**Product:** a low outdoor role-play shop counter. It is a wooden shelf unit with a counter top, two shelves below it, a window in the front and an open back.

**Who and why**
- Preschools want a shop game that lives in the playground.
- The seller stands behind and stocks the shelves. The buyer looks in through the window and pays on the top.
- Play is supervised, but children lean on furniture and climb on it.

**Size and handling**
- Counter top 500 to 700 mm above the ground.
- Footprint within 900 × 400 mm, everything included.
- At most 20 kg, so that two adults can carry it.
- Window at least 500 × 300 mm inside its edge, without a pane.
- Boxes 110 mm tall stand on either shelf.

**Loads**
- 670 N at any one place on the top.
- 500 N at any one place on a shelf, as a child steps up.
- A 100 N push or pull at the top edge, in any direction, neither tips the unit nor racks it.

**Safety**
- Gaps between neighbouring boards no wider than 4 mm.
- No exposed screw points.

**Environment**
- Outdoors all year in rain and sun, with surfaces from −10 to +50 °C.
- Shelves and sides at least 50 mm clear of wet ground.
- The window has a red edge that needs no repainting.

**Fits with**
- Level ground.
- Sites can provide ground anchors, each taking a horizontal M6 bolt through the unit near the ground.

**Volume and maker**
- 200 a year, built in batches.
- The maker is an outdoor furniture firm with sawing, planing, turning, CNC routing, metalwork and spraying. It buys in timber, sheet goods, castings, mouldings and standard hardware.

**Design reasoning**

## What a climbing child asks of it

Three loads set the structure: 670 N on one top plank, 500 N on a shelf edge, and 100 N sideways at the top. The weather adds swelling boards, and a window edge that moves with temperature if it is plastic.

I set the counter at 600 mm, mid-range. At 700 mm the same unit would tip more easily.

## Choosing the layout

| Question | Options | Decision |
|---|---|---|
| Carcass | Plywood box, or posts and rails clad in boards | Posts and rails. A box could be lighter, but its cut edges lie open to rain and its flat top holds water. Boards drain through their seams. |
| Depth | Three or four 92 mm shelf planks | Three. Four at 94 mm pitch, plus two 12 mm boards and the 12.5 mm window edge, make 412.5 mm, over the limit. |
| Top | Planks spanning end to end, or a rail halfway | A centre rail. It cuts the free span from 662 to 310 mm. |
| Middle shelf's front edge | A full rail, or support set back | Set back. A 28 mm rail would cut the opening below the shelf from 130 to 102 mm. |
| Window edge | Painted wood, one routed ring, or four strips | Four HDPE strips. Paint needs renewing, and a ring's opening would waste 71% of its blank. |

The carcass is 770 × 306 mm. At the full 900 mm width the shelf bearers would span 792 instead of 662 mm, and see a fifth more bending stress.

## Planks that take a foot

Boards are 12 mm thick. Going to 18 mm would add about 3.6 kg and put the unit over 20 kg.

A top plank is 75 × 12 mm, with a section modulus of 1,800 mm³. With 670 N halfway along the 310 mm span, 670 × 310 / 4 / 1,800 = 29 MPa. Without the centre rail it would be 62 MPa. Clear pine stands 29 MPa, but a large knot may not, so top planks are selected.

On the low shelf, a 92 mm plank sees 500 × 310 / 4 / 2,208 = 18 MPa.

The middle shelf has no centre rail. Two 42 × 28 mm bearers lie under its seams and a third under its rear edge. One bearer taking everything sees 500 × 662 / 4 / 5,488 = 15 MPa. The front plank is notched round the legs, so its front lip misses the end rails. A cleat on each front leg carries the lip on an 11 mm ledge, hidden behind the upright boards. The cleats are only 55 mm long, so that boxes stand under them. Each has two screws, 14 mm above and below its middle, which pass above and below the end rail's screws in the leg.

## Screws that cross inside a leg

Legs are 42 mm square, and most rails share that section. Rails butt against the legs with two 5 × 80 mm screws a joint, which enter the end grain by 38.5 mm. Screws from two directions meet in each leg, so their heights are staggered.

At the top they pass 35 and 48 mm below the leg's end. This leaves 7.5 mm of wood between the crossing holes. A 42 mm rail can't take a screw 48 mm down, so the top rails are 60 mm deep.

Boards take 4 × 30 mm screws, sunk 0.5 mm, with 18.5 mm in the wood behind.

## Holding it down

The unit weighs about 165 N. Its centre of gravity lies about 127 mm behind the front edge of the feet, so a forward pull of 165 × 127 / 600 = 35 N tips it. Using the full 400 mm depth would raise that only to about 52 N, with the extra wood counted. Depth doesn't solve it, and anchors do.

Each foot has a 6.6 mm hole, 42 mm up. At 100 N forward, the two rear anchors together hold (100 × 600 − 165 × 127) / 261 = 150 N.

## Room for wet wood and warm plastic

A 92 mm board grows about 1.8 mm from 12 to 20% moisture, taking 0.25% for each per cent. Seams are therefore 2 mm.

HDPE grows about 0.2 mm per metre and degree. A corner screw 365 mm from the window's middle moves 2.2 mm for a 30 °C change. The corner nuts slide 2.7 mm each way in slots that point to the window's middle. Round holes locate the middle of each strip. The cross strips' rounded ends sit in hollows in the side strips, with 0.2 mm play.

## How each family is made

At 200 a year no mould is worthwhile, so everything made in-house is cut from stock.

| Pieces | Material | Process | What it asks of the shape |
|---|---|---|---|
| Legs, rails, bearers | Pine | Planed stock sawn to length, drilled in a jig, varnished | Constant sections, square ends |
| Cleats | Pine | Planed lath, sawn, jig-drilled, varnished | Two holes from one face |
| Top, shelf and cladding boards | Pine | Planed boards, sawn, routed, varnished | One thickness, two widths; 4 mm radius in the notches |
| Window strips | Red UV-stabilised HDPE | Routed from sheet in one set-up | Holes and rounding from one face |
| Screws, sleeve nuts, anchor bolts, cap nuts | Stainless steel 304 | Bought | Standard lengths |

There are 104 board screws, 60 rail screws, four M6 anchor bolts with cap nuts, 12 M4 × 20 countersunk screws and 12 sleeve nuts. The nuts enclose the M4 tips, and their sleeves seat on the plastic. But the sleeves are only as long as the boards are thick, 12 mm, so a board that swells by 0.24 mm is clamped against sliding. Before release, the boards need a 0.5 mm recess under the nut heads.

## Building from the shelves outwards

1. On the bench, screw together the low shelf, the middle shelf with two bearers, and the top's long frame.
2. Stand the legs against the low shelf and screw on the cleats.
3. Add the rear bearer, middle shelf, top frame and top end rails. Drive the rail screws through the legs.
4. Fit the end, front and upright boards, which cover the heads at the front and ends. Those on the back, below the rear board, stay in view, sunk 0.5 mm.
5. Push in the sleeve nuts from behind and fit the red strips.
6. Close with the rear board, then the top planks.

## Check against the brief

| Target | Verdict |
|---|---|
| Top at 500 to 700 mm | Met: 600 mm |
| Footprint 900 × 400 mm | Met: 770 × 318.5 mm over the window edge |
| 20 kg | Met by calculation: 29.4 litres of pine at 0.5 kg/l, 0.95 kg of HDPE and 1.1 kg of fixings make 16.8 kg |
| Window 500 × 300 mm | Met: 578 × 348 mm inside the red strips. The middle shelf's 12 mm front edge crosses the view behind it |
| 110 mm boxes | Met: 113 mm under the cleats at the low shelf's two front corners, and at least 126 mm elsewhere. Cleats of 110 mm would leave only 58 mm, over a patch of 12 × 42 mm |
| 670 N on the top | To be tested, also on the outer planks' inner edges, which overhang the long rails by 21 mm |
| 500 N on a shelf | To be tested |
| 100 N at the top edge | Tipping missed when free-standing: 35 N forward. Anchored, to be tested. Racking to be tested |
| 4 mm gaps | Met: 2 mm at most as built at 12% moisture, and 2.9 mm when dried to 8% |
| No screw points | Met by the screws in the model: all end in wood or in a nut. Whether the anchor bolts' ends lie covered must still be checked with an anchor |
| 50 mm above ground | Met: 56 mm |
| Weather and −10 to +50 °C | Slot travel met for assembly at 20 °C, 2.7 mm against 2.2 mm, once the recesses free the nuts; weathering to be tested with impregnated legs |
| Red edge without repainting | Coloured through; fading to be tested |
| 200 a year | Met in method: stock sections and no moulds |

These weak spots remain, and all but the window strips' bow stay open:

- **Free-standing use.** A forward pull of 35 N tips the unit, and children climb in supervised play too. So it must always be anchored: each counter comes with four stainless M6 bolts and cap nuts in the box, and goes only to level sites with anchors for all four feet. The anchors' thickness, given with the order, sets the bolts' length, so the model shows only their holes.
- **Middle shelf's front edge.** A 500 N step on the very edge is estimated to give 26 MPa and 10 mm of sag. That is the price of having no rail across the window. A large knot could let the plank break under a child, so the three notched planks that are alike and could be swapped are selected like the top planks, and the 500 N test must include the middle shelf's front edge.
- **Open back.** It is the weakest plane against racking. The racking test must show whether the rear rails, the rear board and the notched shelves hold it; if not, the rear corners need braces.
- **Window strips.** Their middles are fixed while their ends move, so a side strip bows by up to 1.9 mm.
- **Feet.** End grain stands on wet ground, so the varnish there must be kept up. Varnish alone doesn't keep pine from rotting, so the legs must change to pine impregnated for ground contact before release.

design.py (build123d, millimetres) builds the pieces and their assembly, and ends with product, the parts list, where each made piece names the folder of its shop programs. Its other words: order: each copy with the way it comes from, and how far; carries: the load of its use; yearly: how many are made in a year; spec: the ratings, loads, sizes and flows of such a product.

FILE: design.py
"""Low outdoor role-play shop counter: a clad pine frame with two shelves and a red window frame."""
from build123d import *


WIDTH, HEIGHT = 770, 600
BOARD_T, BOARD_W, BOARD_R = 12, 92, 2  # planed board with eased edges
TOP_W = 75  # the narrower planed board of the top
BAR, BAR_R = 42, 3  # planed square for legs and rails
TOP_RAIL_H = 60  # deeper, so that its screws pass well below a leg's end
BEARER_H = 28  # planed batten under the middle shelf
CLEAT_L = 55  # lath on each front leg, under the middle shelf; short enough for boxes to stand below it
SEAM = 2  # room for each board to swell, half on each side
FOOT = 56  # ground to cladding
SHELF_Z = 290  # face of the middle shelf
NOTCH_PLAY = 1  # shelf to leg and end boards
TOP_CORNER_R = 3
ANCHOR_D, ANCHOR_Z = 6.6, 42  # through each foot, for the M6 bolt of a ground anchor

PITCH, TOP_PITCH = BOARD_W + SEAM, TOP_W + SEAM
INNER_D = 3 * PITCH
DEPTH = INNER_D + 2 * BOARD_T
LEVELS = LOW_Z, MID_Z, LEG_H = FOOT + BAR, SHELF_Z - BOARD_T, HEIGHT - BOARD_T  # upper faces of the rails
LEG_X, LEG_Y = WIDTH / 2 - BOARD_T - BAR / 2, (INNER_D - BAR) / 2
LONG_RAIL_L, END_RAIL_L = 2 * LEG_X - BAR, 2 * LEG_Y - BAR
BEARER_Y, OUTER_TOP_Y = PITCH / 2, 1.5 * TOP_PITCH
CLEAT_X, CLEAT_Z = LONG_RAIL_L / 2 - BOARD_T, MID_Z - CLEAT_L / 2
SHELF_L = WIDTH - 2 * (BOARD_T + NOTCH_PLAY)
NOTCH_X, NOTCH_Y, NOTCH_R = LONG_RAIL_L / 2 - NOTCH_PLAY, END_RAIL_L / 2 - PITCH - NOTCH_PLAY, BAR_R + NOTCH_PLAY
CLAD_H, CLAD_Z = LEG_H - FOOT, (LEG_H + FOOT) / 2
FRONT_RISE = (CLAD_H - BOARD_W) / 2  # middle of the window to the middle of a front board
UPRIGHT_X, UPRIGHT_L = (WIDTH - BOARD_W) / 2, CLAD_H - 2 * BOARD_W - SEAM

# Window frame: UV-stabilised red HDPE sheet
WINDOW_W, WINDOW_H = 578, CLAD_H - 2 * BOARD_W
STRIP_W, STRIP_T, STRIP_R = 40, 12.5, 3
CORNER_R = 20
NOSE, NOSE_PLAY = 9, 0.2  # a cross strip's round end reaches so far into the side strip, and fits closely
NOSE_R = (STRIP_W**2 / 4 + NOSE**2) / (2 * NOSE)
SIDE_L = WINDOW_H + 2 * STRIP_W
SIDE_X, CROSS_Z = (WINDOW_W + STRIP_W) / 2, (WINDOW_H + STRIP_W) / 2

# Countersunk stainless wood screws, seated at 90 degrees
SCREW_D, SCREW_L, CLEAR_D, PILOT_D, PILOT_L = 4, 30, 4.5, 2.6, 19
RAIL_SCREW_D, RAIL_SCREW_L, RAIL_CLEAR_D, RAIL_PILOT_D, RAIL_PILOT_L = 5, 80, 5.5, 3.3, 39
SINK = 0.5  # heads lie so far below the face
SINK_D, RAIL_SINK_D = 2 * (SCREW_D + SINK), 2 * (RAIL_SCREW_D + SINK)

# The red strips are bolted through the boards: ISO 10642 screws, set with thread lock in sleeve nuts
FRAME_SCREW_D, FRAME_SCREW_L, FRAME_HEAD_D, FRAME_SINK_D = 4, 20, 8.96, 10
SLEEVE_D, SLEEVE_L, SLEEVE_THREAD_L = 6, 12, 9.5  # the sleeve seats on the strip, and leaves the board free to slide
NUT_HEAD_D, NUT_HEAD_T, NUT_KEY, NUT_SOCKET = 12, 1.5, 3, 3
SLEEVE_HOLE_D = 6.2
SLOT_L = 11.5  # the corner nuts slide away from the window's middle, so the frame grows with its joints shut

# Where the screws stand
EDGE = 15  # from a top plank's long edge
TOP_INSET = 22  # from the rim of the top
NEAR_EDGE = 10  # an outer top plank's inner screws keep clear of the rail's end
TOP_SCREW_X, TOP_SCREW_Y = WIDTH / 2 - TOP_INSET, DEPTH / 2 - TOP_INSET
FACE_SCREW_X = 356  # clear of the top's corner screws
FACE_OUT, FACE_IN = 14, 18  # from a front board's outer and inner edge
ROW_DEPTH = 24  # the cladding's screws, from a rail's edge
MIDDLE_SCREW_Y = 128  # down into a long rail
UPRIGHT_PITCH = 142
SHELF_SCREW_X, SHELF_EDGE, TONGUE_PAIR = 355, 18, 20  # down through the shelves into the end rails
CLEAT_PAIR = 14  # from a cleat's middle; one passes above the middle end rail's screws, and one below

# The two screws at each end of a rail, as (outward from its middle, down from its upper face)
BOTH, ROW = (-1, 1), (-1, 0, 1)
PAIR, PAIR_IN = 9, 6
END_JOINT = [(-PAIR_IN, depth) for depth in (10, 32)]  # one above the other; a long rail's pass between them
LONG_JOINT = [(s * PAIR, 20) for s in BOTH]
MIDDLE_END_JOINT = [(s * PAIR, 32) for s in BOTH]  # below a bearer's
TOP_END_JOINT = [(s * PAIR, 35) for s in BOTH]  # 7 diameters below the leg's end
TOP_LONG_JOINT = [(s * PAIR, 48) for s in BOTH]
BEARER_JOINT = [(s * PAIR, BEARER_H / 2) for s in BOTH]

LEFT, RIGHT, FRONT, BACK, DOWN, UP = (-1, 0, 0), (1, 0, 0), (0, -1, 0), (0, 1, 0), (0, 0, -1), (0, 0, 1)
FACE_ACROSS = (FACE_IN - BOARD_W / 2, BOARD_W / 2 - FACE_OUT)
SHELF_ACROSS = BOARD_W / 2 - SHELF_EDGE
TONGUE_ACROSS = (-SHELF_ACROSS, TONGUE_PAIR - SHELF_ACROSS)

# Holes of the boards and strips, as (along, across) from the middle of the worked face
INNER_TOP_SCREWS = [(s * TOP_SCREW_X, t * (TOP_W / 2 - EDGE)) for s in BOTH for t in BOTH]
OUTER_TOP_SCREWS = [(s * TOP_SCREW_X, y) for s in BOTH for y in (NEAR_EDGE - TOP_W / 2, TOP_SCREW_Y - OUTER_TOP_Y)]
OUTER_TOP_SCREWS += [(0, MIDDLE_SCREW_Y - OUTER_TOP_Y)]
FACE_SCREWS = [(s * FACE_SCREW_X, y) for s in BOTH for y in FACE_ACROSS] + [(0, BOARD_W / 2 - ROW_DEPTH)]
FRONT_SLEEVES = [(0, CROSS_Z - FRONT_RISE)]
FRONT_SLOTS = [((s * x, CROSS_Z - FRONT_RISE), Vector(s * x, CROSS_Z).normalized())  # each with its direction
               for s in BOTH for x in (WINDOW_W / 2, SIDE_X)]
UPRIGHT_SCREWS = [(i * UPRIGHT_PITCH, FACE_SCREW_X - UPRIGHT_X) for i in ROW]
UPRIGHT_SLEEVES = [(0, SIDE_X - UPRIGHT_X)]
END_SCREWS = [(z - ROW_DEPTH - CLAD_Z, s * (LEG_Y - PITCH)) for z in LEVELS for s in BOTH]
SHELF_SCREWS = [(s * SHELF_SCREW_X, t * SHELF_ACROSS) for s in BOTH for t in BOTH]
NOTCHED_SCREWS = [(s * SHELF_SCREW_X, y) for s in BOTH for y in TONGUE_ACROSS]
LOW_REAR_SCREWS = NOTCHED_SCREWS + [(0, MIDDLE_SCREW_Y - PITCH)]
CLEAT_SCREWS = [(s * CLEAT_PAIR, 0) for s in BOTH]
CROSS_SCREWS = [(i * WINDOW_W / 2, 0) for i in ROW]
SIDE_SCREWS = [(i * CROSS_Z, 0) for i in ROW]


# Holes drilled in a jig, as (mouth, outward direction); sx and sy point to a leg's outer faces
def leg_screws(sx, sy):
    """Screws that pass through a leg into the rails"""
    ends = zip(LEVELS, (END_JOINT, MIDDLE_END_JOINT, TOP_END_JOINT))
    longs = zip(LEVELS, (LONG_JOINT, BEARER_JOINT if sy > 0 else [], TOP_LONG_JOINT))
    return ([((sx * x, sy * BAR / 2, z - depth), (0, sy, 0)) for z, joint in ends for x, depth in joint]
            + [((sx * BAR / 2, y, z - depth), (sx, 0, 0)) for z, joint in longs for y, depth in joint])


def leg_pilots(sx, sy):
    heights = [CLAD_Z + FRONT_RISE + y for y in FACE_ACROSS]
    if sy < 0:
        heights += [CLAD_Z + x for x, _ in UPRIGHT_SCREWS] + [CLAD_Z - FRONT_RISE - y for y in FACE_ACROSS]
    face = [((sx * (FACE_SCREW_X - LEG_X), sy * BAR / 2, z), (0, sy, 0)) for z in sorted(heights)]
    end = [((sx * BAR / 2, 0, z - ROW_DEPTH), (sx, 0, 0)) for z in LEVELS]
    cleat = [((-sx * BAR / 2, 0, CLEAT_Z + x), (-sx, 0, 0)) for x, _ in CLEAT_SCREWS if sy < 0]
    return face + end + cleat + [((sx * (TOP_SCREW_X - LEG_X), sy * (TOP_SCREW_Y - LEG_Y), LEG_H), UP)]


def leg_anchor(sx):
    return [((sx * BAR / 2, 0, ANCHOR_Z), (sx, 0, 0))]


def rail_ends(length, joint):
    return [((s * length / 2, y, -depth), (s, 0, 0)) for s in BOTH for y, depth in joint]


END_BOARD_PILOTS = [((s * x, BAR / 2, -ROW_DEPTH), BACK) for s in BOTH for x in (LEG_Y - PITCH, 2 * PITCH - LEG_Y)]
TOP_END_PILOTS = END_BOARD_PILOTS + [((s * (x + SEAM / 2), TOP_SCREW_X - LEG_X, 0), UP)
                                     for s in BOTH for x in (EDGE, TOP_W - EDGE, TOP_PITCH + NEAR_EDGE)]
SHELF_END_PILOTS = END_BOARD_PILOTS + [((s * x, SHELF_SCREW_X - LEG_X, 0), UP)
                                       for s in BOTH for x in (SHELF_ACROSS, *(PITCH + y for y in TONGUE_ACROSS))]
LOW_FRONT_PILOTS = [((0, BAR / 2, ROW_DEPTH - BAR), BACK)]
LOW_REAR_PILOTS = [((0, MIDDLE_SCREW_Y - LEG_Y, 0), UP)]
TOP_LONG_PILOTS = LOW_REAR_PILOTS + [((0, BAR / 2, -ROW_DEPTH), BACK)]
CENTRE_SCREWS = [((x, BAR / 2, -depth), BACK) for x, depth in LONG_JOINT]
BEARER_SCREWS = [((s * BEARER_Y + x, BAR / 2, -depth), BACK) for s in BOTH for x, depth in BEARER_JOINT]


def mouths(holes):
    return [Plane(point, z_dir=outward).location for point, outward in holes]


def leg(sx, sy):
    with BuildPart() as part:
        with BuildSketch():
            RectangleRounded(BAR, BAR, BAR_R)
        extrude(amount=LEG_H)
        with Locations(*mouths(leg_screws(sx, sy))):
            CounterSinkHole(RAIL_CLEAR_D / 2, RAIL_SINK_D / 2, BAR, counter_sink_angle=90)
        with Locations(*mouths(leg_pilots(sx, sy))):
            Hole(PILOT_D / 2, PILOT_L)
        with Locations(*mouths(leg_anchor(sx))):
            Hole(ANCHOR_D / 2, BAR)
    return part.part


def rail(length, height, joint, pilots=(), screws=()):
    """A rail along x, screwed at both ends, with its upper face at z = 0 and its outer face at +y"""
    with BuildPart() as part:
        with BuildSketch(Plane.YZ):
            RectangleRounded(BAR, height, BAR_R, align=(Align.CENTER, Align.MAX))
        extrude(amount=length / 2, both=True)
        with Locations(*mouths(rail_ends(length, joint))):
            Hole(RAIL_PILOT_D / 2, RAIL_PILOT_L)
        if pilots:
            with Locations(*mouths(pilots)):
                Hole(PILOT_D / 2, PILOT_L)
        if screws:
            with Locations(*mouths(screws)):
                CounterSinkHole(RAIL_CLEAR_D / 2, RAIL_SINK_D / 2, BAR, counter_sink_angle=90)
    return part.part


def board(length, width, screws, sleeves=(), slots=(), eased=False, notched=False):
    """A board along x with its worked face at z = 0. Eased ends are rounded on that face; notches clear the legs."""
    with BuildPart() as part:
        with BuildSketch(Plane.YZ):
            RectangleRounded(width, BOARD_T, BOARD_R, align=(Align.CENTER, Align.MAX))
        extrude(amount=length / 2, both=True)
        if eased:
            with BuildSketch(Plane.XZ) as side:
                Rectangle(length, BOARD_T, align=(Align.CENTER, Align.MAX))
                fillet(side.vertices().group_by(Axis.Y)[-1], BOARD_R)
            extrude(amount=width, both=True, mode=Mode.INTERSECT)
        if notched:
            with BuildSketch():
                with Locations(*[(s * (NOTCH_X + BAR), NOTCH_Y + BAR) for s in BOTH]):
                    RectangleRounded(2 * BAR, 2 * BAR, NOTCH_R)
            extrude(amount=-BOARD_T, mode=Mode.SUBTRACT)
        with Locations(*screws):
            CounterSinkHole(CLEAR_D / 2, SINK_D / 2, BOARD_T, counter_sink_angle=90)
        if sleeves:
            with Locations(*sleeves):
                Hole(SLEEVE_HOLE_D / 2, BOARD_T)
        if slots:
            with BuildSketch():
                with Locations(*[Plane(centre, x_dir=along).location for centre, along in slots]):
                    SlotOverall(SLOT_L, SLEEVE_HOLE_D)
            extrude(amount=-BOARD_T, mode=Mode.SUBTRACT)
    return part.part


def screw(d, length):
    with BuildPart() as part:
        with BuildSketch(Plane.XZ):
            Polygon((0, 0), (0, -length), (0.04 * d, -length), (d / 2, 1.2 * d - length), (d / 2, -d / 2), (d, 0), align=None)
        revolve(axis=Axis.Z)
    return part.part


def make_front_left_leg():
    return leg(-1, -1)


def make_front_right_leg():
    return leg(1, -1)


def make_rear_left_leg():
    return leg(-1, 1)


def make_rear_right_leg():
    return leg(1, 1)


def make_top_end_rail():
    return rail(END_RAIL_L, TOP_RAIL_H, TOP_END_JOINT, TOP_END_PILOTS)


def make_shelf_end_rail():
    return rail(END_RAIL_L, BAR, END_JOINT, SHELF_END_PILOTS)


def make_middle_end_rail():
    return rail(END_RAIL_L, BAR, MIDDLE_END_JOINT, SHELF_END_PILOTS, BEARER_SCREWS)


def make_top_long_rail():
    return rail(LONG_RAIL_L, TOP_RAIL_H, TOP_LONG_JOINT, TOP_LONG_PILOTS, CENTRE_SCREWS)


def make_centre_rail():
    # Halves the span of the top's planks and of the low shelf's, which lie on it
    return rail(END_RAIL_L, BAR, LONG_JOINT)


def make_low_front_rail():
    return rail(LONG_RAIL_L, BAR, LONG_JOINT, LOW_FRONT_PILOTS, CENTRE_SCREWS)


def make_low_rear_rail():
    return rail(LONG_RAIL_L, BAR, LONG_JOINT, LOW_REAR_PILOTS, CENTRE_SCREWS)


def make_shelf_bearer():
    # Lies under each seam of the middle shelf, and under its open rear edge, where a child steps up
    return rail(LONG_RAIL_L, BEARER_H, BEARER_JOINT)


def make_shelf_cleat():
    # Carries the middle shelf's front plank where its notch leaves it no end rail
    return board(CLEAT_L, BAR, CLEAT_SCREWS)


def make_outer_top_plank():
    with BuildPart() as part:
        with BuildSketch() as plan:
            Rectangle(WIDTH, TOP_W)
            fillet(plan.vertices().group_by(Axis.Y)[-1], TOP_CORNER_R)
        extrude(amount=-BOARD_T)
        fillet(part.edges().group_by(Axis.Z)[-1], BOARD_R)
        with BuildSketch(Plane.YZ):  # the stock's eased lower edges
            RectangleRounded(TOP_W, 2 * BOARD_T, BOARD_R)
        extrude(amount=WIDTH, both=True, mode=Mode.INTERSECT)
        with Locations(*OUTER_TOP_SCREWS):
            CounterSinkHole(CLEAR_D / 2, SINK_D / 2, BOARD_T, counter_sink_angle=90)
    return part.part


def make_inner_top_plank():
    return board(WIDTH, TOP_W, INNER_TOP_SCREWS, eased=True)


def make_front_board():
    return board(WIDTH, BOARD_W, FACE_SCREWS, FRONT_SLEEVES, FRONT_SLOTS, eased=True)


def make_upright_board():
    return board(UPRIGHT_L, BOARD_W, UPRIGHT_SCREWS, UPRIGHT_SLEEVES)


def make_rear_board():
    # Closes the back under the top, as the upper front board does the front
    return board(WIDTH, BOARD_W, FACE_SCREWS, eased=True)


def make_end_board():
    # Three upright boards close each end
    return board(CLAD_H, BOARD_W, END_SCREWS)


def make_shelf_plank():
    return board(SHELF_L, BOARD_W, SHELF_SCREWS)


def make_notched_plank():
    return board(SHELF_L, BOARD_W, NOTCHED_SCREWS, notched=True)


def make_low_rear_plank():
    return board(SHELF_L, BOARD_W, LOW_REAR_SCREWS, notched=True)


def make_cross_strip():
    with BuildPart() as part:
        with BuildSketch():
            with BuildLine():
                nose = ThreePointArc((WINDOW_W / 2, -STRIP_W / 2), (WINDOW_W / 2 + NOSE, 0), (WINDOW_W / 2, STRIP_W / 2))
                tail = mirror(nose, Plane.YZ).edge()
                Line(nose @ 0, tail @ 0)
                Line(nose @ 1, tail @ 1)
            make_face()
        extrude(amount=-STRIP_T)
        fillet(part.edges().group_by(Axis.Z)[-1].filter_by(Axis.X), STRIP_R)
        with Locations(*CROSS_SCREWS):
            CounterSinkHole(CLEAR_D / 2, FRAME_SINK_D / 2, STRIP_T, counter_sink_angle=90)
    return part.part


def make_side_strip():
    """The outer edge and its round corners lie at +y; a hollow at each end takes a cross strip's nose."""
    with BuildPart() as part:
        with BuildSketch() as outline:
            Rectangle(SIDE_L, STRIP_W)
            fillet(outline.vertices().group_by(Axis.Y)[-1], CORNER_R)
            with Locations(*[(s * CROSS_Z, NOSE - NOSE_R - STRIP_W / 2) for s in BOTH]):
                Circle(NOSE_R + NOSE_PLAY, mode=Mode.SUBTRACT)
        extrude(amount=-STRIP_T)
        rim = part.edges().group_by(Axis.Z)[-1]
        fillet([edge for edge in rim if edge.geom_type == GeomType.LINE or edge.radius < NOSE_R], STRIP_R)
        with Locations(*SIDE_SCREWS):
            CounterSinkHole(CLEAR_D / 2, FRAME_SINK_D / 2, STRIP_T, counter_sink_angle=90)
    return part.part


def make_board_screw():
    return screw(SCREW_D, SCREW_L)


def make_rail_screw():
    return screw(RAIL_SCREW_D, RAIL_SCREW_L)


def make_frame_screw():
    r, head, length = FRAME_SCREW_D / 2, FRAME_HEAD_D / 2, FRAME_SCREW_L
    with BuildPart() as part:
        with BuildSketch(Plane.XZ):
            Polygon((0, 0), (0, -length), (r, -length), (r, r - head), (head, 0), align=None)
        revolve(axis=Axis.Z)
    return part.part


def make_sleeve_nut():
    with BuildPart() as part:
        Cylinder(NUT_HEAD_D / 2, NUT_HEAD_T, align=(Align.CENTER, Align.CENTER, Align.MIN))
        fillet(part.edges().group_by(Axis.Z)[-1], 0.6 * NUT_HEAD_T)
        Cylinder(SLEEVE_D / 2, SLEEVE_L, align=(Align.CENTER, Align.CENTER, Align.MAX))
        with Locations((0, 0, -SLEEVE_L)):
            Hole(FRAME_SCREW_D / 2, SLEEVE_THREAD_L)
        with BuildSketch(Plane.XY.offset(NUT_HEAD_T)):
            RegularPolygon(NUT_KEY / 2, 6, major_radius=False)
        extrude(amount=-NUT_SOCKET, mode=Mode.SUBTRACT)
    return part.part


def laid(centre, across, outward):
    """The place of a board or rail: the middle of its worked or upper face, and where its y and z point."""
    return Plane(centre, x_dir=Vector(across).cross(Vector(outward)), z_dir=outward).location


def heads(places, holes):
    """The places of the screws in each copy of a piece."""
    return [place * hole * Pos(0, 0, -SINK) for place in places for hole in Locations(*holes)]


LOW_ENDS, MID_ENDS, TOP_ENDS = ([laid((s * LEG_X, 0, z), (s, 0, 0), UP) for s in BOTH] for z in LEVELS)
LOW_RAILS, TOP_RAILS = ([laid((0, s * LEG_Y, z), (0, s, 0), UP) for s in BOTH] for z in (LOW_Z, LEG_H))
CLEATS = [laid((s * CLEAT_X, -LEG_Y, CLEAT_Z), BACK, (-s, 0, 0)) for s in BOTH]
SHELVES = [Pos(0, 0, z + BOARD_T) for z in (LOW_Z, MID_Z)]
NOTCHED = [laid((0, s * PITCH, z + BOARD_T), (0, s, 0), UP) for s, z in ((-1, LOW_Z), (-1, MID_Z), (1, MID_Z))]
LOW_REAR = Pos(0, PITCH, LOW_Z + BOARD_T)
ENDS = [laid((s * WIDTH / 2, i * PITCH, CLAD_Z), (0, -s, 0), (s, 0, 0)) for s in BOTH for i in ROW]
FRONTS = [laid((0, -DEPTH / 2, CLAD_Z + s * FRONT_RISE), (0, 0, s), FRONT) for s in BOTH]
UPRIGHTS = [laid((s * UPRIGHT_X, -DEPTH / 2, CLAD_Z), (s, 0, 0), FRONT) for s in BOTH]
REAR = laid((0, DEPTH / 2, CLAD_Z + FRONT_RISE), UP, BACK)
OUTER_TOPS = [laid((0, s * OUTER_TOP_Y, HEIGHT), (0, s, 0), UP) for s in BOTH]
INNER_TOPS = [Pos(0, s * TOP_PITCH / 2, HEIGHT) for s in BOTH]
CROSSES = [laid((0, -DEPTH / 2 - STRIP_T, CLAD_Z + s * CROSS_Z), UP, FRONT) for s in BOTH]
SIDES = [laid((s * SIDE_X, -DEPTH / 2 - STRIP_T, CLAD_Z), (s, 0, 0), FRONT) for s in BOTH]

# The screws of each stage of assembly
RAIL_HEADS = {
    "legs": [head for sx in BOTH for sy in BOTH for head in heads([Pos(sx * LEG_X, sy * LEG_Y)], mouths(leg_screws(sx, sy)))],
    "low": heads(LOW_RAILS, mouths(CENTRE_SCREWS)),
    "middle": heads(MID_ENDS, mouths(BEARER_SCREWS)),
    "top": heads(TOP_RAILS, mouths(CENTRE_SCREWS)),
}

BOARD_HEADS = {
    "low": heads(NOTCHED[:1], NOTCHED_SCREWS) + heads(SHELVES[:1], SHELF_SCREWS) + heads([LOW_REAR], LOW_REAR_SCREWS),
    "middle": heads(NOTCHED[1:], NOTCHED_SCREWS) + heads(SHELVES[1:], SHELF_SCREWS),
    "cladding": heads(ENDS, END_SCREWS) + heads(FRONTS + [REAR], FACE_SCREWS) + heads(UPRIGHTS, UPRIGHT_SCREWS),
    "top": heads(OUTER_TOPS, OUTER_TOP_SCREWS) + heads(INNER_TOPS, INNER_TOP_SCREWS),
    "cleats": heads(CLEATS, CLEAT_SCREWS),
}
FRAME_HEADS = heads(CROSSES, CROSS_SCREWS) + heads(SIDES, SIDE_SCREWS)
NUT_HEADS = [head * Pos(0, 0, SINK - STRIP_T - BOARD_T) * Rot(180, 0, 0) for head in FRAME_HEADS]

if __name__ == "__main__":
    top_end_rail, shelf_end_rail, middle_end_rail = make_top_end_rail(), make_shelf_end_rail(), make_middle_end_rail()
    top_long_rail, centre_rail, shelf_bearer = make_top_long_rail(), make_centre_rail(), make_shelf_bearer()
    shelf_cleat, shelf_plank, notched_plank = make_shelf_cleat(), make_shelf_plank(), make_notched_plank()
    end_board, front_board, upright_board = make_end_board(), make_front_board(), make_upright_board()
    outer_top_plank, inner_top_plank = make_outer_top_plank(), make_inner_top_plank()
    cross_strip, side_strip = make_cross_strip(), make_side_strip()
    rail_screw, board_screw = make_rail_screw(), make_board_screw()
    frame_screw, sleeve_nut = make_frame_screw(), make_sleeve_nut()
    assembly = Compound(children=[
        Location((-LEG_X, -LEG_Y, 0)) * make_front_left_leg(),  # Front left leg-1
        Location((LEG_X, -LEG_Y, 0)) * make_front_right_leg(),  # Front right leg-1
        Location((-LEG_X, LEG_Y, 0)) * make_rear_left_leg(),  # Rear left leg-1
        Location((LEG_X, LEG_Y, 0)) * make_rear_right_leg(),  # Rear right leg-1
        *[place * shelf_end_rail for place in LOW_ENDS],  # Shelf end rail
        *[place * middle_end_rail for place in MID_ENDS],  # Middle end rail
        *[place * top_end_rail for place in TOP_ENDS],  # Top end rail
        LOW_RAILS[0] * make_low_front_rail(),  # Low front rail-1
        LOW_RAILS[1] * make_low_rear_rail(),  # Low rear rail-1
        *[Pos(0, y, MID_Z) * shelf_bearer for y in (-BEARER_Y, BEARER_Y, LEG_Y)],  # Shelf bearer
        *[place * shelf_cleat for place in CLEATS],  # Shelf cleat
        *[place * top_long_rail for place in TOP_RAILS],  # Top long rail
        *[laid((0, 0, z), RIGHT, UP) * centre_rail for z in (LEG_H, LOW_Z)],  # Centre rail
        *[place * notched_plank for place in NOTCHED],  # Notched plank
        LOW_REAR * make_low_rear_plank(),  # Low rear plank-1
        *[place * shelf_plank for place in SHELVES],  # Shelf plank
        *[place * end_board for place in ENDS],  # End board
        *[place * front_board for place in FRONTS],  # Front board
        *[place * upright_board for place in UPRIGHTS],  # Upright board
        REAR * make_rear_board(),  # Rear board-1
        *[place * outer_top_plank for place in OUTER_TOPS],  # Outer top plank
        *[place * inner_top_plank for place in INNER_TOPS],  # Inner top plank
        *[place * cross_strip for place in CROSSES],  # Cross strip
        *[place * side_strip for place in SIDES],  # Side strip
        *[place * rail_screw for stage in RAIL_HEADS.values() for place in stage],  # Rail screw
        *[place * board_screw for stage in BOARD_HEADS.values() for place in stage],  # Board screw
        *[place * frame_screw for place in FRAME_HEADS],  # Frame screw
        *[place * sleeve_nut for place in NUT_HEADS],  # Sleeve nut
    ])


def copies(name, count):
    return [f"{name}-{i + 1}" for i in range(count)]


def put(names, way, travel=100):
    return {"put": names, "from": list(way), "travel": travel}


def drive(name, stage, *ways):
    """One step for each way that the screws of a stage face."""
    stages = {"Rail screw": RAIL_HEADS, "Board screw": BOARD_HEADS}[name]
    screws = [(key, Plane(place).z_dir) for key, places in stages.items() for place in places]
    return [put([f"{name}-{i}" for i, screw in enumerate(screws, 1) if screw == (stage, Vector(way))], way) for way in ways]


TIMBER = ["Front left leg", "Front right leg", "Rear left leg", "Rear right leg", "Top end rail", "Shelf end rail",
          "Middle end rail", "Top long rail", "Centre rail", "Low front rail", "Low rear rail", "Shelf bearer",
          "Shelf cleat", "Notched plank", "Low rear plank", "Shelf plank", "End board", "Front board", "Upright board",
          "Rear board", "Outer top plank", "Inner top plank"]
RED = {"material": "HDPE", "finish": "#dc2814 plastic"}
STAINLESS = {"material": "stainless steel 304", "finish": "stainless steel"}
LOW_SHELF = ["Notched plank-1", "Shelf plank-1", "Low rear plank-1"]
MID_SHELF = ["Notched plank-2", "Shelf plank-2", "Notched plank-3"]
TOP = copies("Outer top plank", 2) + copies("Inner top plank", 2)

product = {
    "name": "Low outdoor role-play shop counter",
    "yearly": 200,
    "pieces": {
        **{name: {"folder": name.lower().replace(" ", "_"), "material": "pine", "finish": "pine"} for name in TIMBER},
        "Cross strip": {"folder": "cross_strip", **RED},
        "Side strip": {"folder": "side_strip", **RED},
        "Rail screw": {"bought": f"WOOD {RAIL_SCREW_D}x{RAIL_SCREW_L}", **STAINLESS},
        "Board screw": {"bought": f"WOOD {SCREW_D}x{SCREW_L}", **STAINLESS},
        "Frame screw": {"bought": f"ISO10642 M{FRAME_SCREW_D}x{FRAME_SCREW_L}", **STAINLESS},
        "Sleeve nut": {"bought": f"sleeve nut M{FRAME_SCREW_D} x {SLEEVE_L}, flat head {NUT_HEAD_D}, hexagon socket {NUT_KEY}, stainless",
                       **STAINLESS, "grams": 3.1,
                       "threads": [{"male": False, "d": FRAME_SCREW_D, "pitch": 0.7,
                                    "from": [0, 0, -SLEEVE_L], "to": [0, 0, SLEEVE_THREAD_L - SLEEVE_L]}]},
    },
    "order": [  # both shelves and the top's frame are screwed together on the bench, and the legs onto them
        {"group": "low shelf", "steps": [
            {"put": ["Centre rail-2"]}, put(["Low front rail-1"], FRONT), put(["Low rear rail-1"], BACK),
            *drive("Rail screw", "low", FRONT, BACK), put(LOW_SHELF, UP), put(copies("Shelf end rail", 2), DOWN),
            *drive("Board screw", "low", UP)]},
        {"group": "middle shelf", "steps": [
            {"put": ["Middle end rail-1"]}, put(copies("Shelf bearer", 2), RIGHT), put(["Middle end rail-2"], RIGHT),
            *drive("Rail screw", "middle", LEFT, RIGHT), put(MID_SHELF, UP), *drive("Board screw", "middle", UP)]},
        {"group": "top frame", "steps": [
            {"put": ["Centre rail-1"]}, put(["Top long rail-1"], FRONT), put(["Top long rail-2"], BACK),
            *drive("Rail screw", "top", FRONT, BACK)]},
        {"put": ["@low shelf"]},
        put(["Front left leg-1", "Rear left leg-1"], LEFT), put(["Front right leg-1", "Rear right leg-1"], RIGHT),
        put(["Shelf cleat-1"], RIGHT), put(["Shelf cleat-2"], LEFT), *drive("Board screw", "cleats", RIGHT, LEFT),
        put(["Shelf bearer-3"], BACK), put(["@middle shelf"], UP, HEIGHT),
        put(["@top frame"], UP), put(copies("Top end rail", 2), UP), *drive("Rail screw", "legs", FRONT, BACK, LEFT, RIGHT),
        put(copies("End board", 6)[:3], LEFT), put(copies("End board", 6)[3:], RIGHT),
        put(copies("Front board", 2), FRONT), put(copies("Upright board", 2), FRONT),
        *drive("Board screw", "cladding", LEFT, RIGHT, FRONT),
        put(copies("Sleeve nut", len(NUT_HEADS)), BACK, DEPTH), put(copies("Cross strip", 2), FRONT),
        put(copies("Side strip", 2), FRONT), put(copies("Frame screw", len(FRAME_HEADS)), FRONT),
        put(["Rear board-1"], BACK), *drive("Board screw", "cladding", BACK),
        put(TOP, UP), *drive("Board screw", "top", UP),
    ],
    "carries": [{"on": TOP, "newtons": 670}, {"on": MID_SHELF, "newtons": 250}, {"on": LOW_SHELF, "newtons": 250}],
    "spec": {
        "size": [WIDTH, DEPTH + STRIP_T, HEIGHT],
        "loads": [  # the whole rating on one top plank; a child stepping up at the back, and through the window
            {"on": "Inner top plank-1", "newtons": 670, "way": list(DOWN), "at": [LEG_X / 2, -TOP_PITCH / 2, HEIGHT]},
            {"on": "Notched plank-3", "newtons": 500, "way": list(DOWN), "at": [0, INNER_D / 2 - SEAM - BOARD_R, SHELF_Z]},
            {"on": "Notched plank-2", "newtons": 500, "way": list(DOWN), "at": [0, -PITCH, SHELF_Z]},
        ],
    },
}
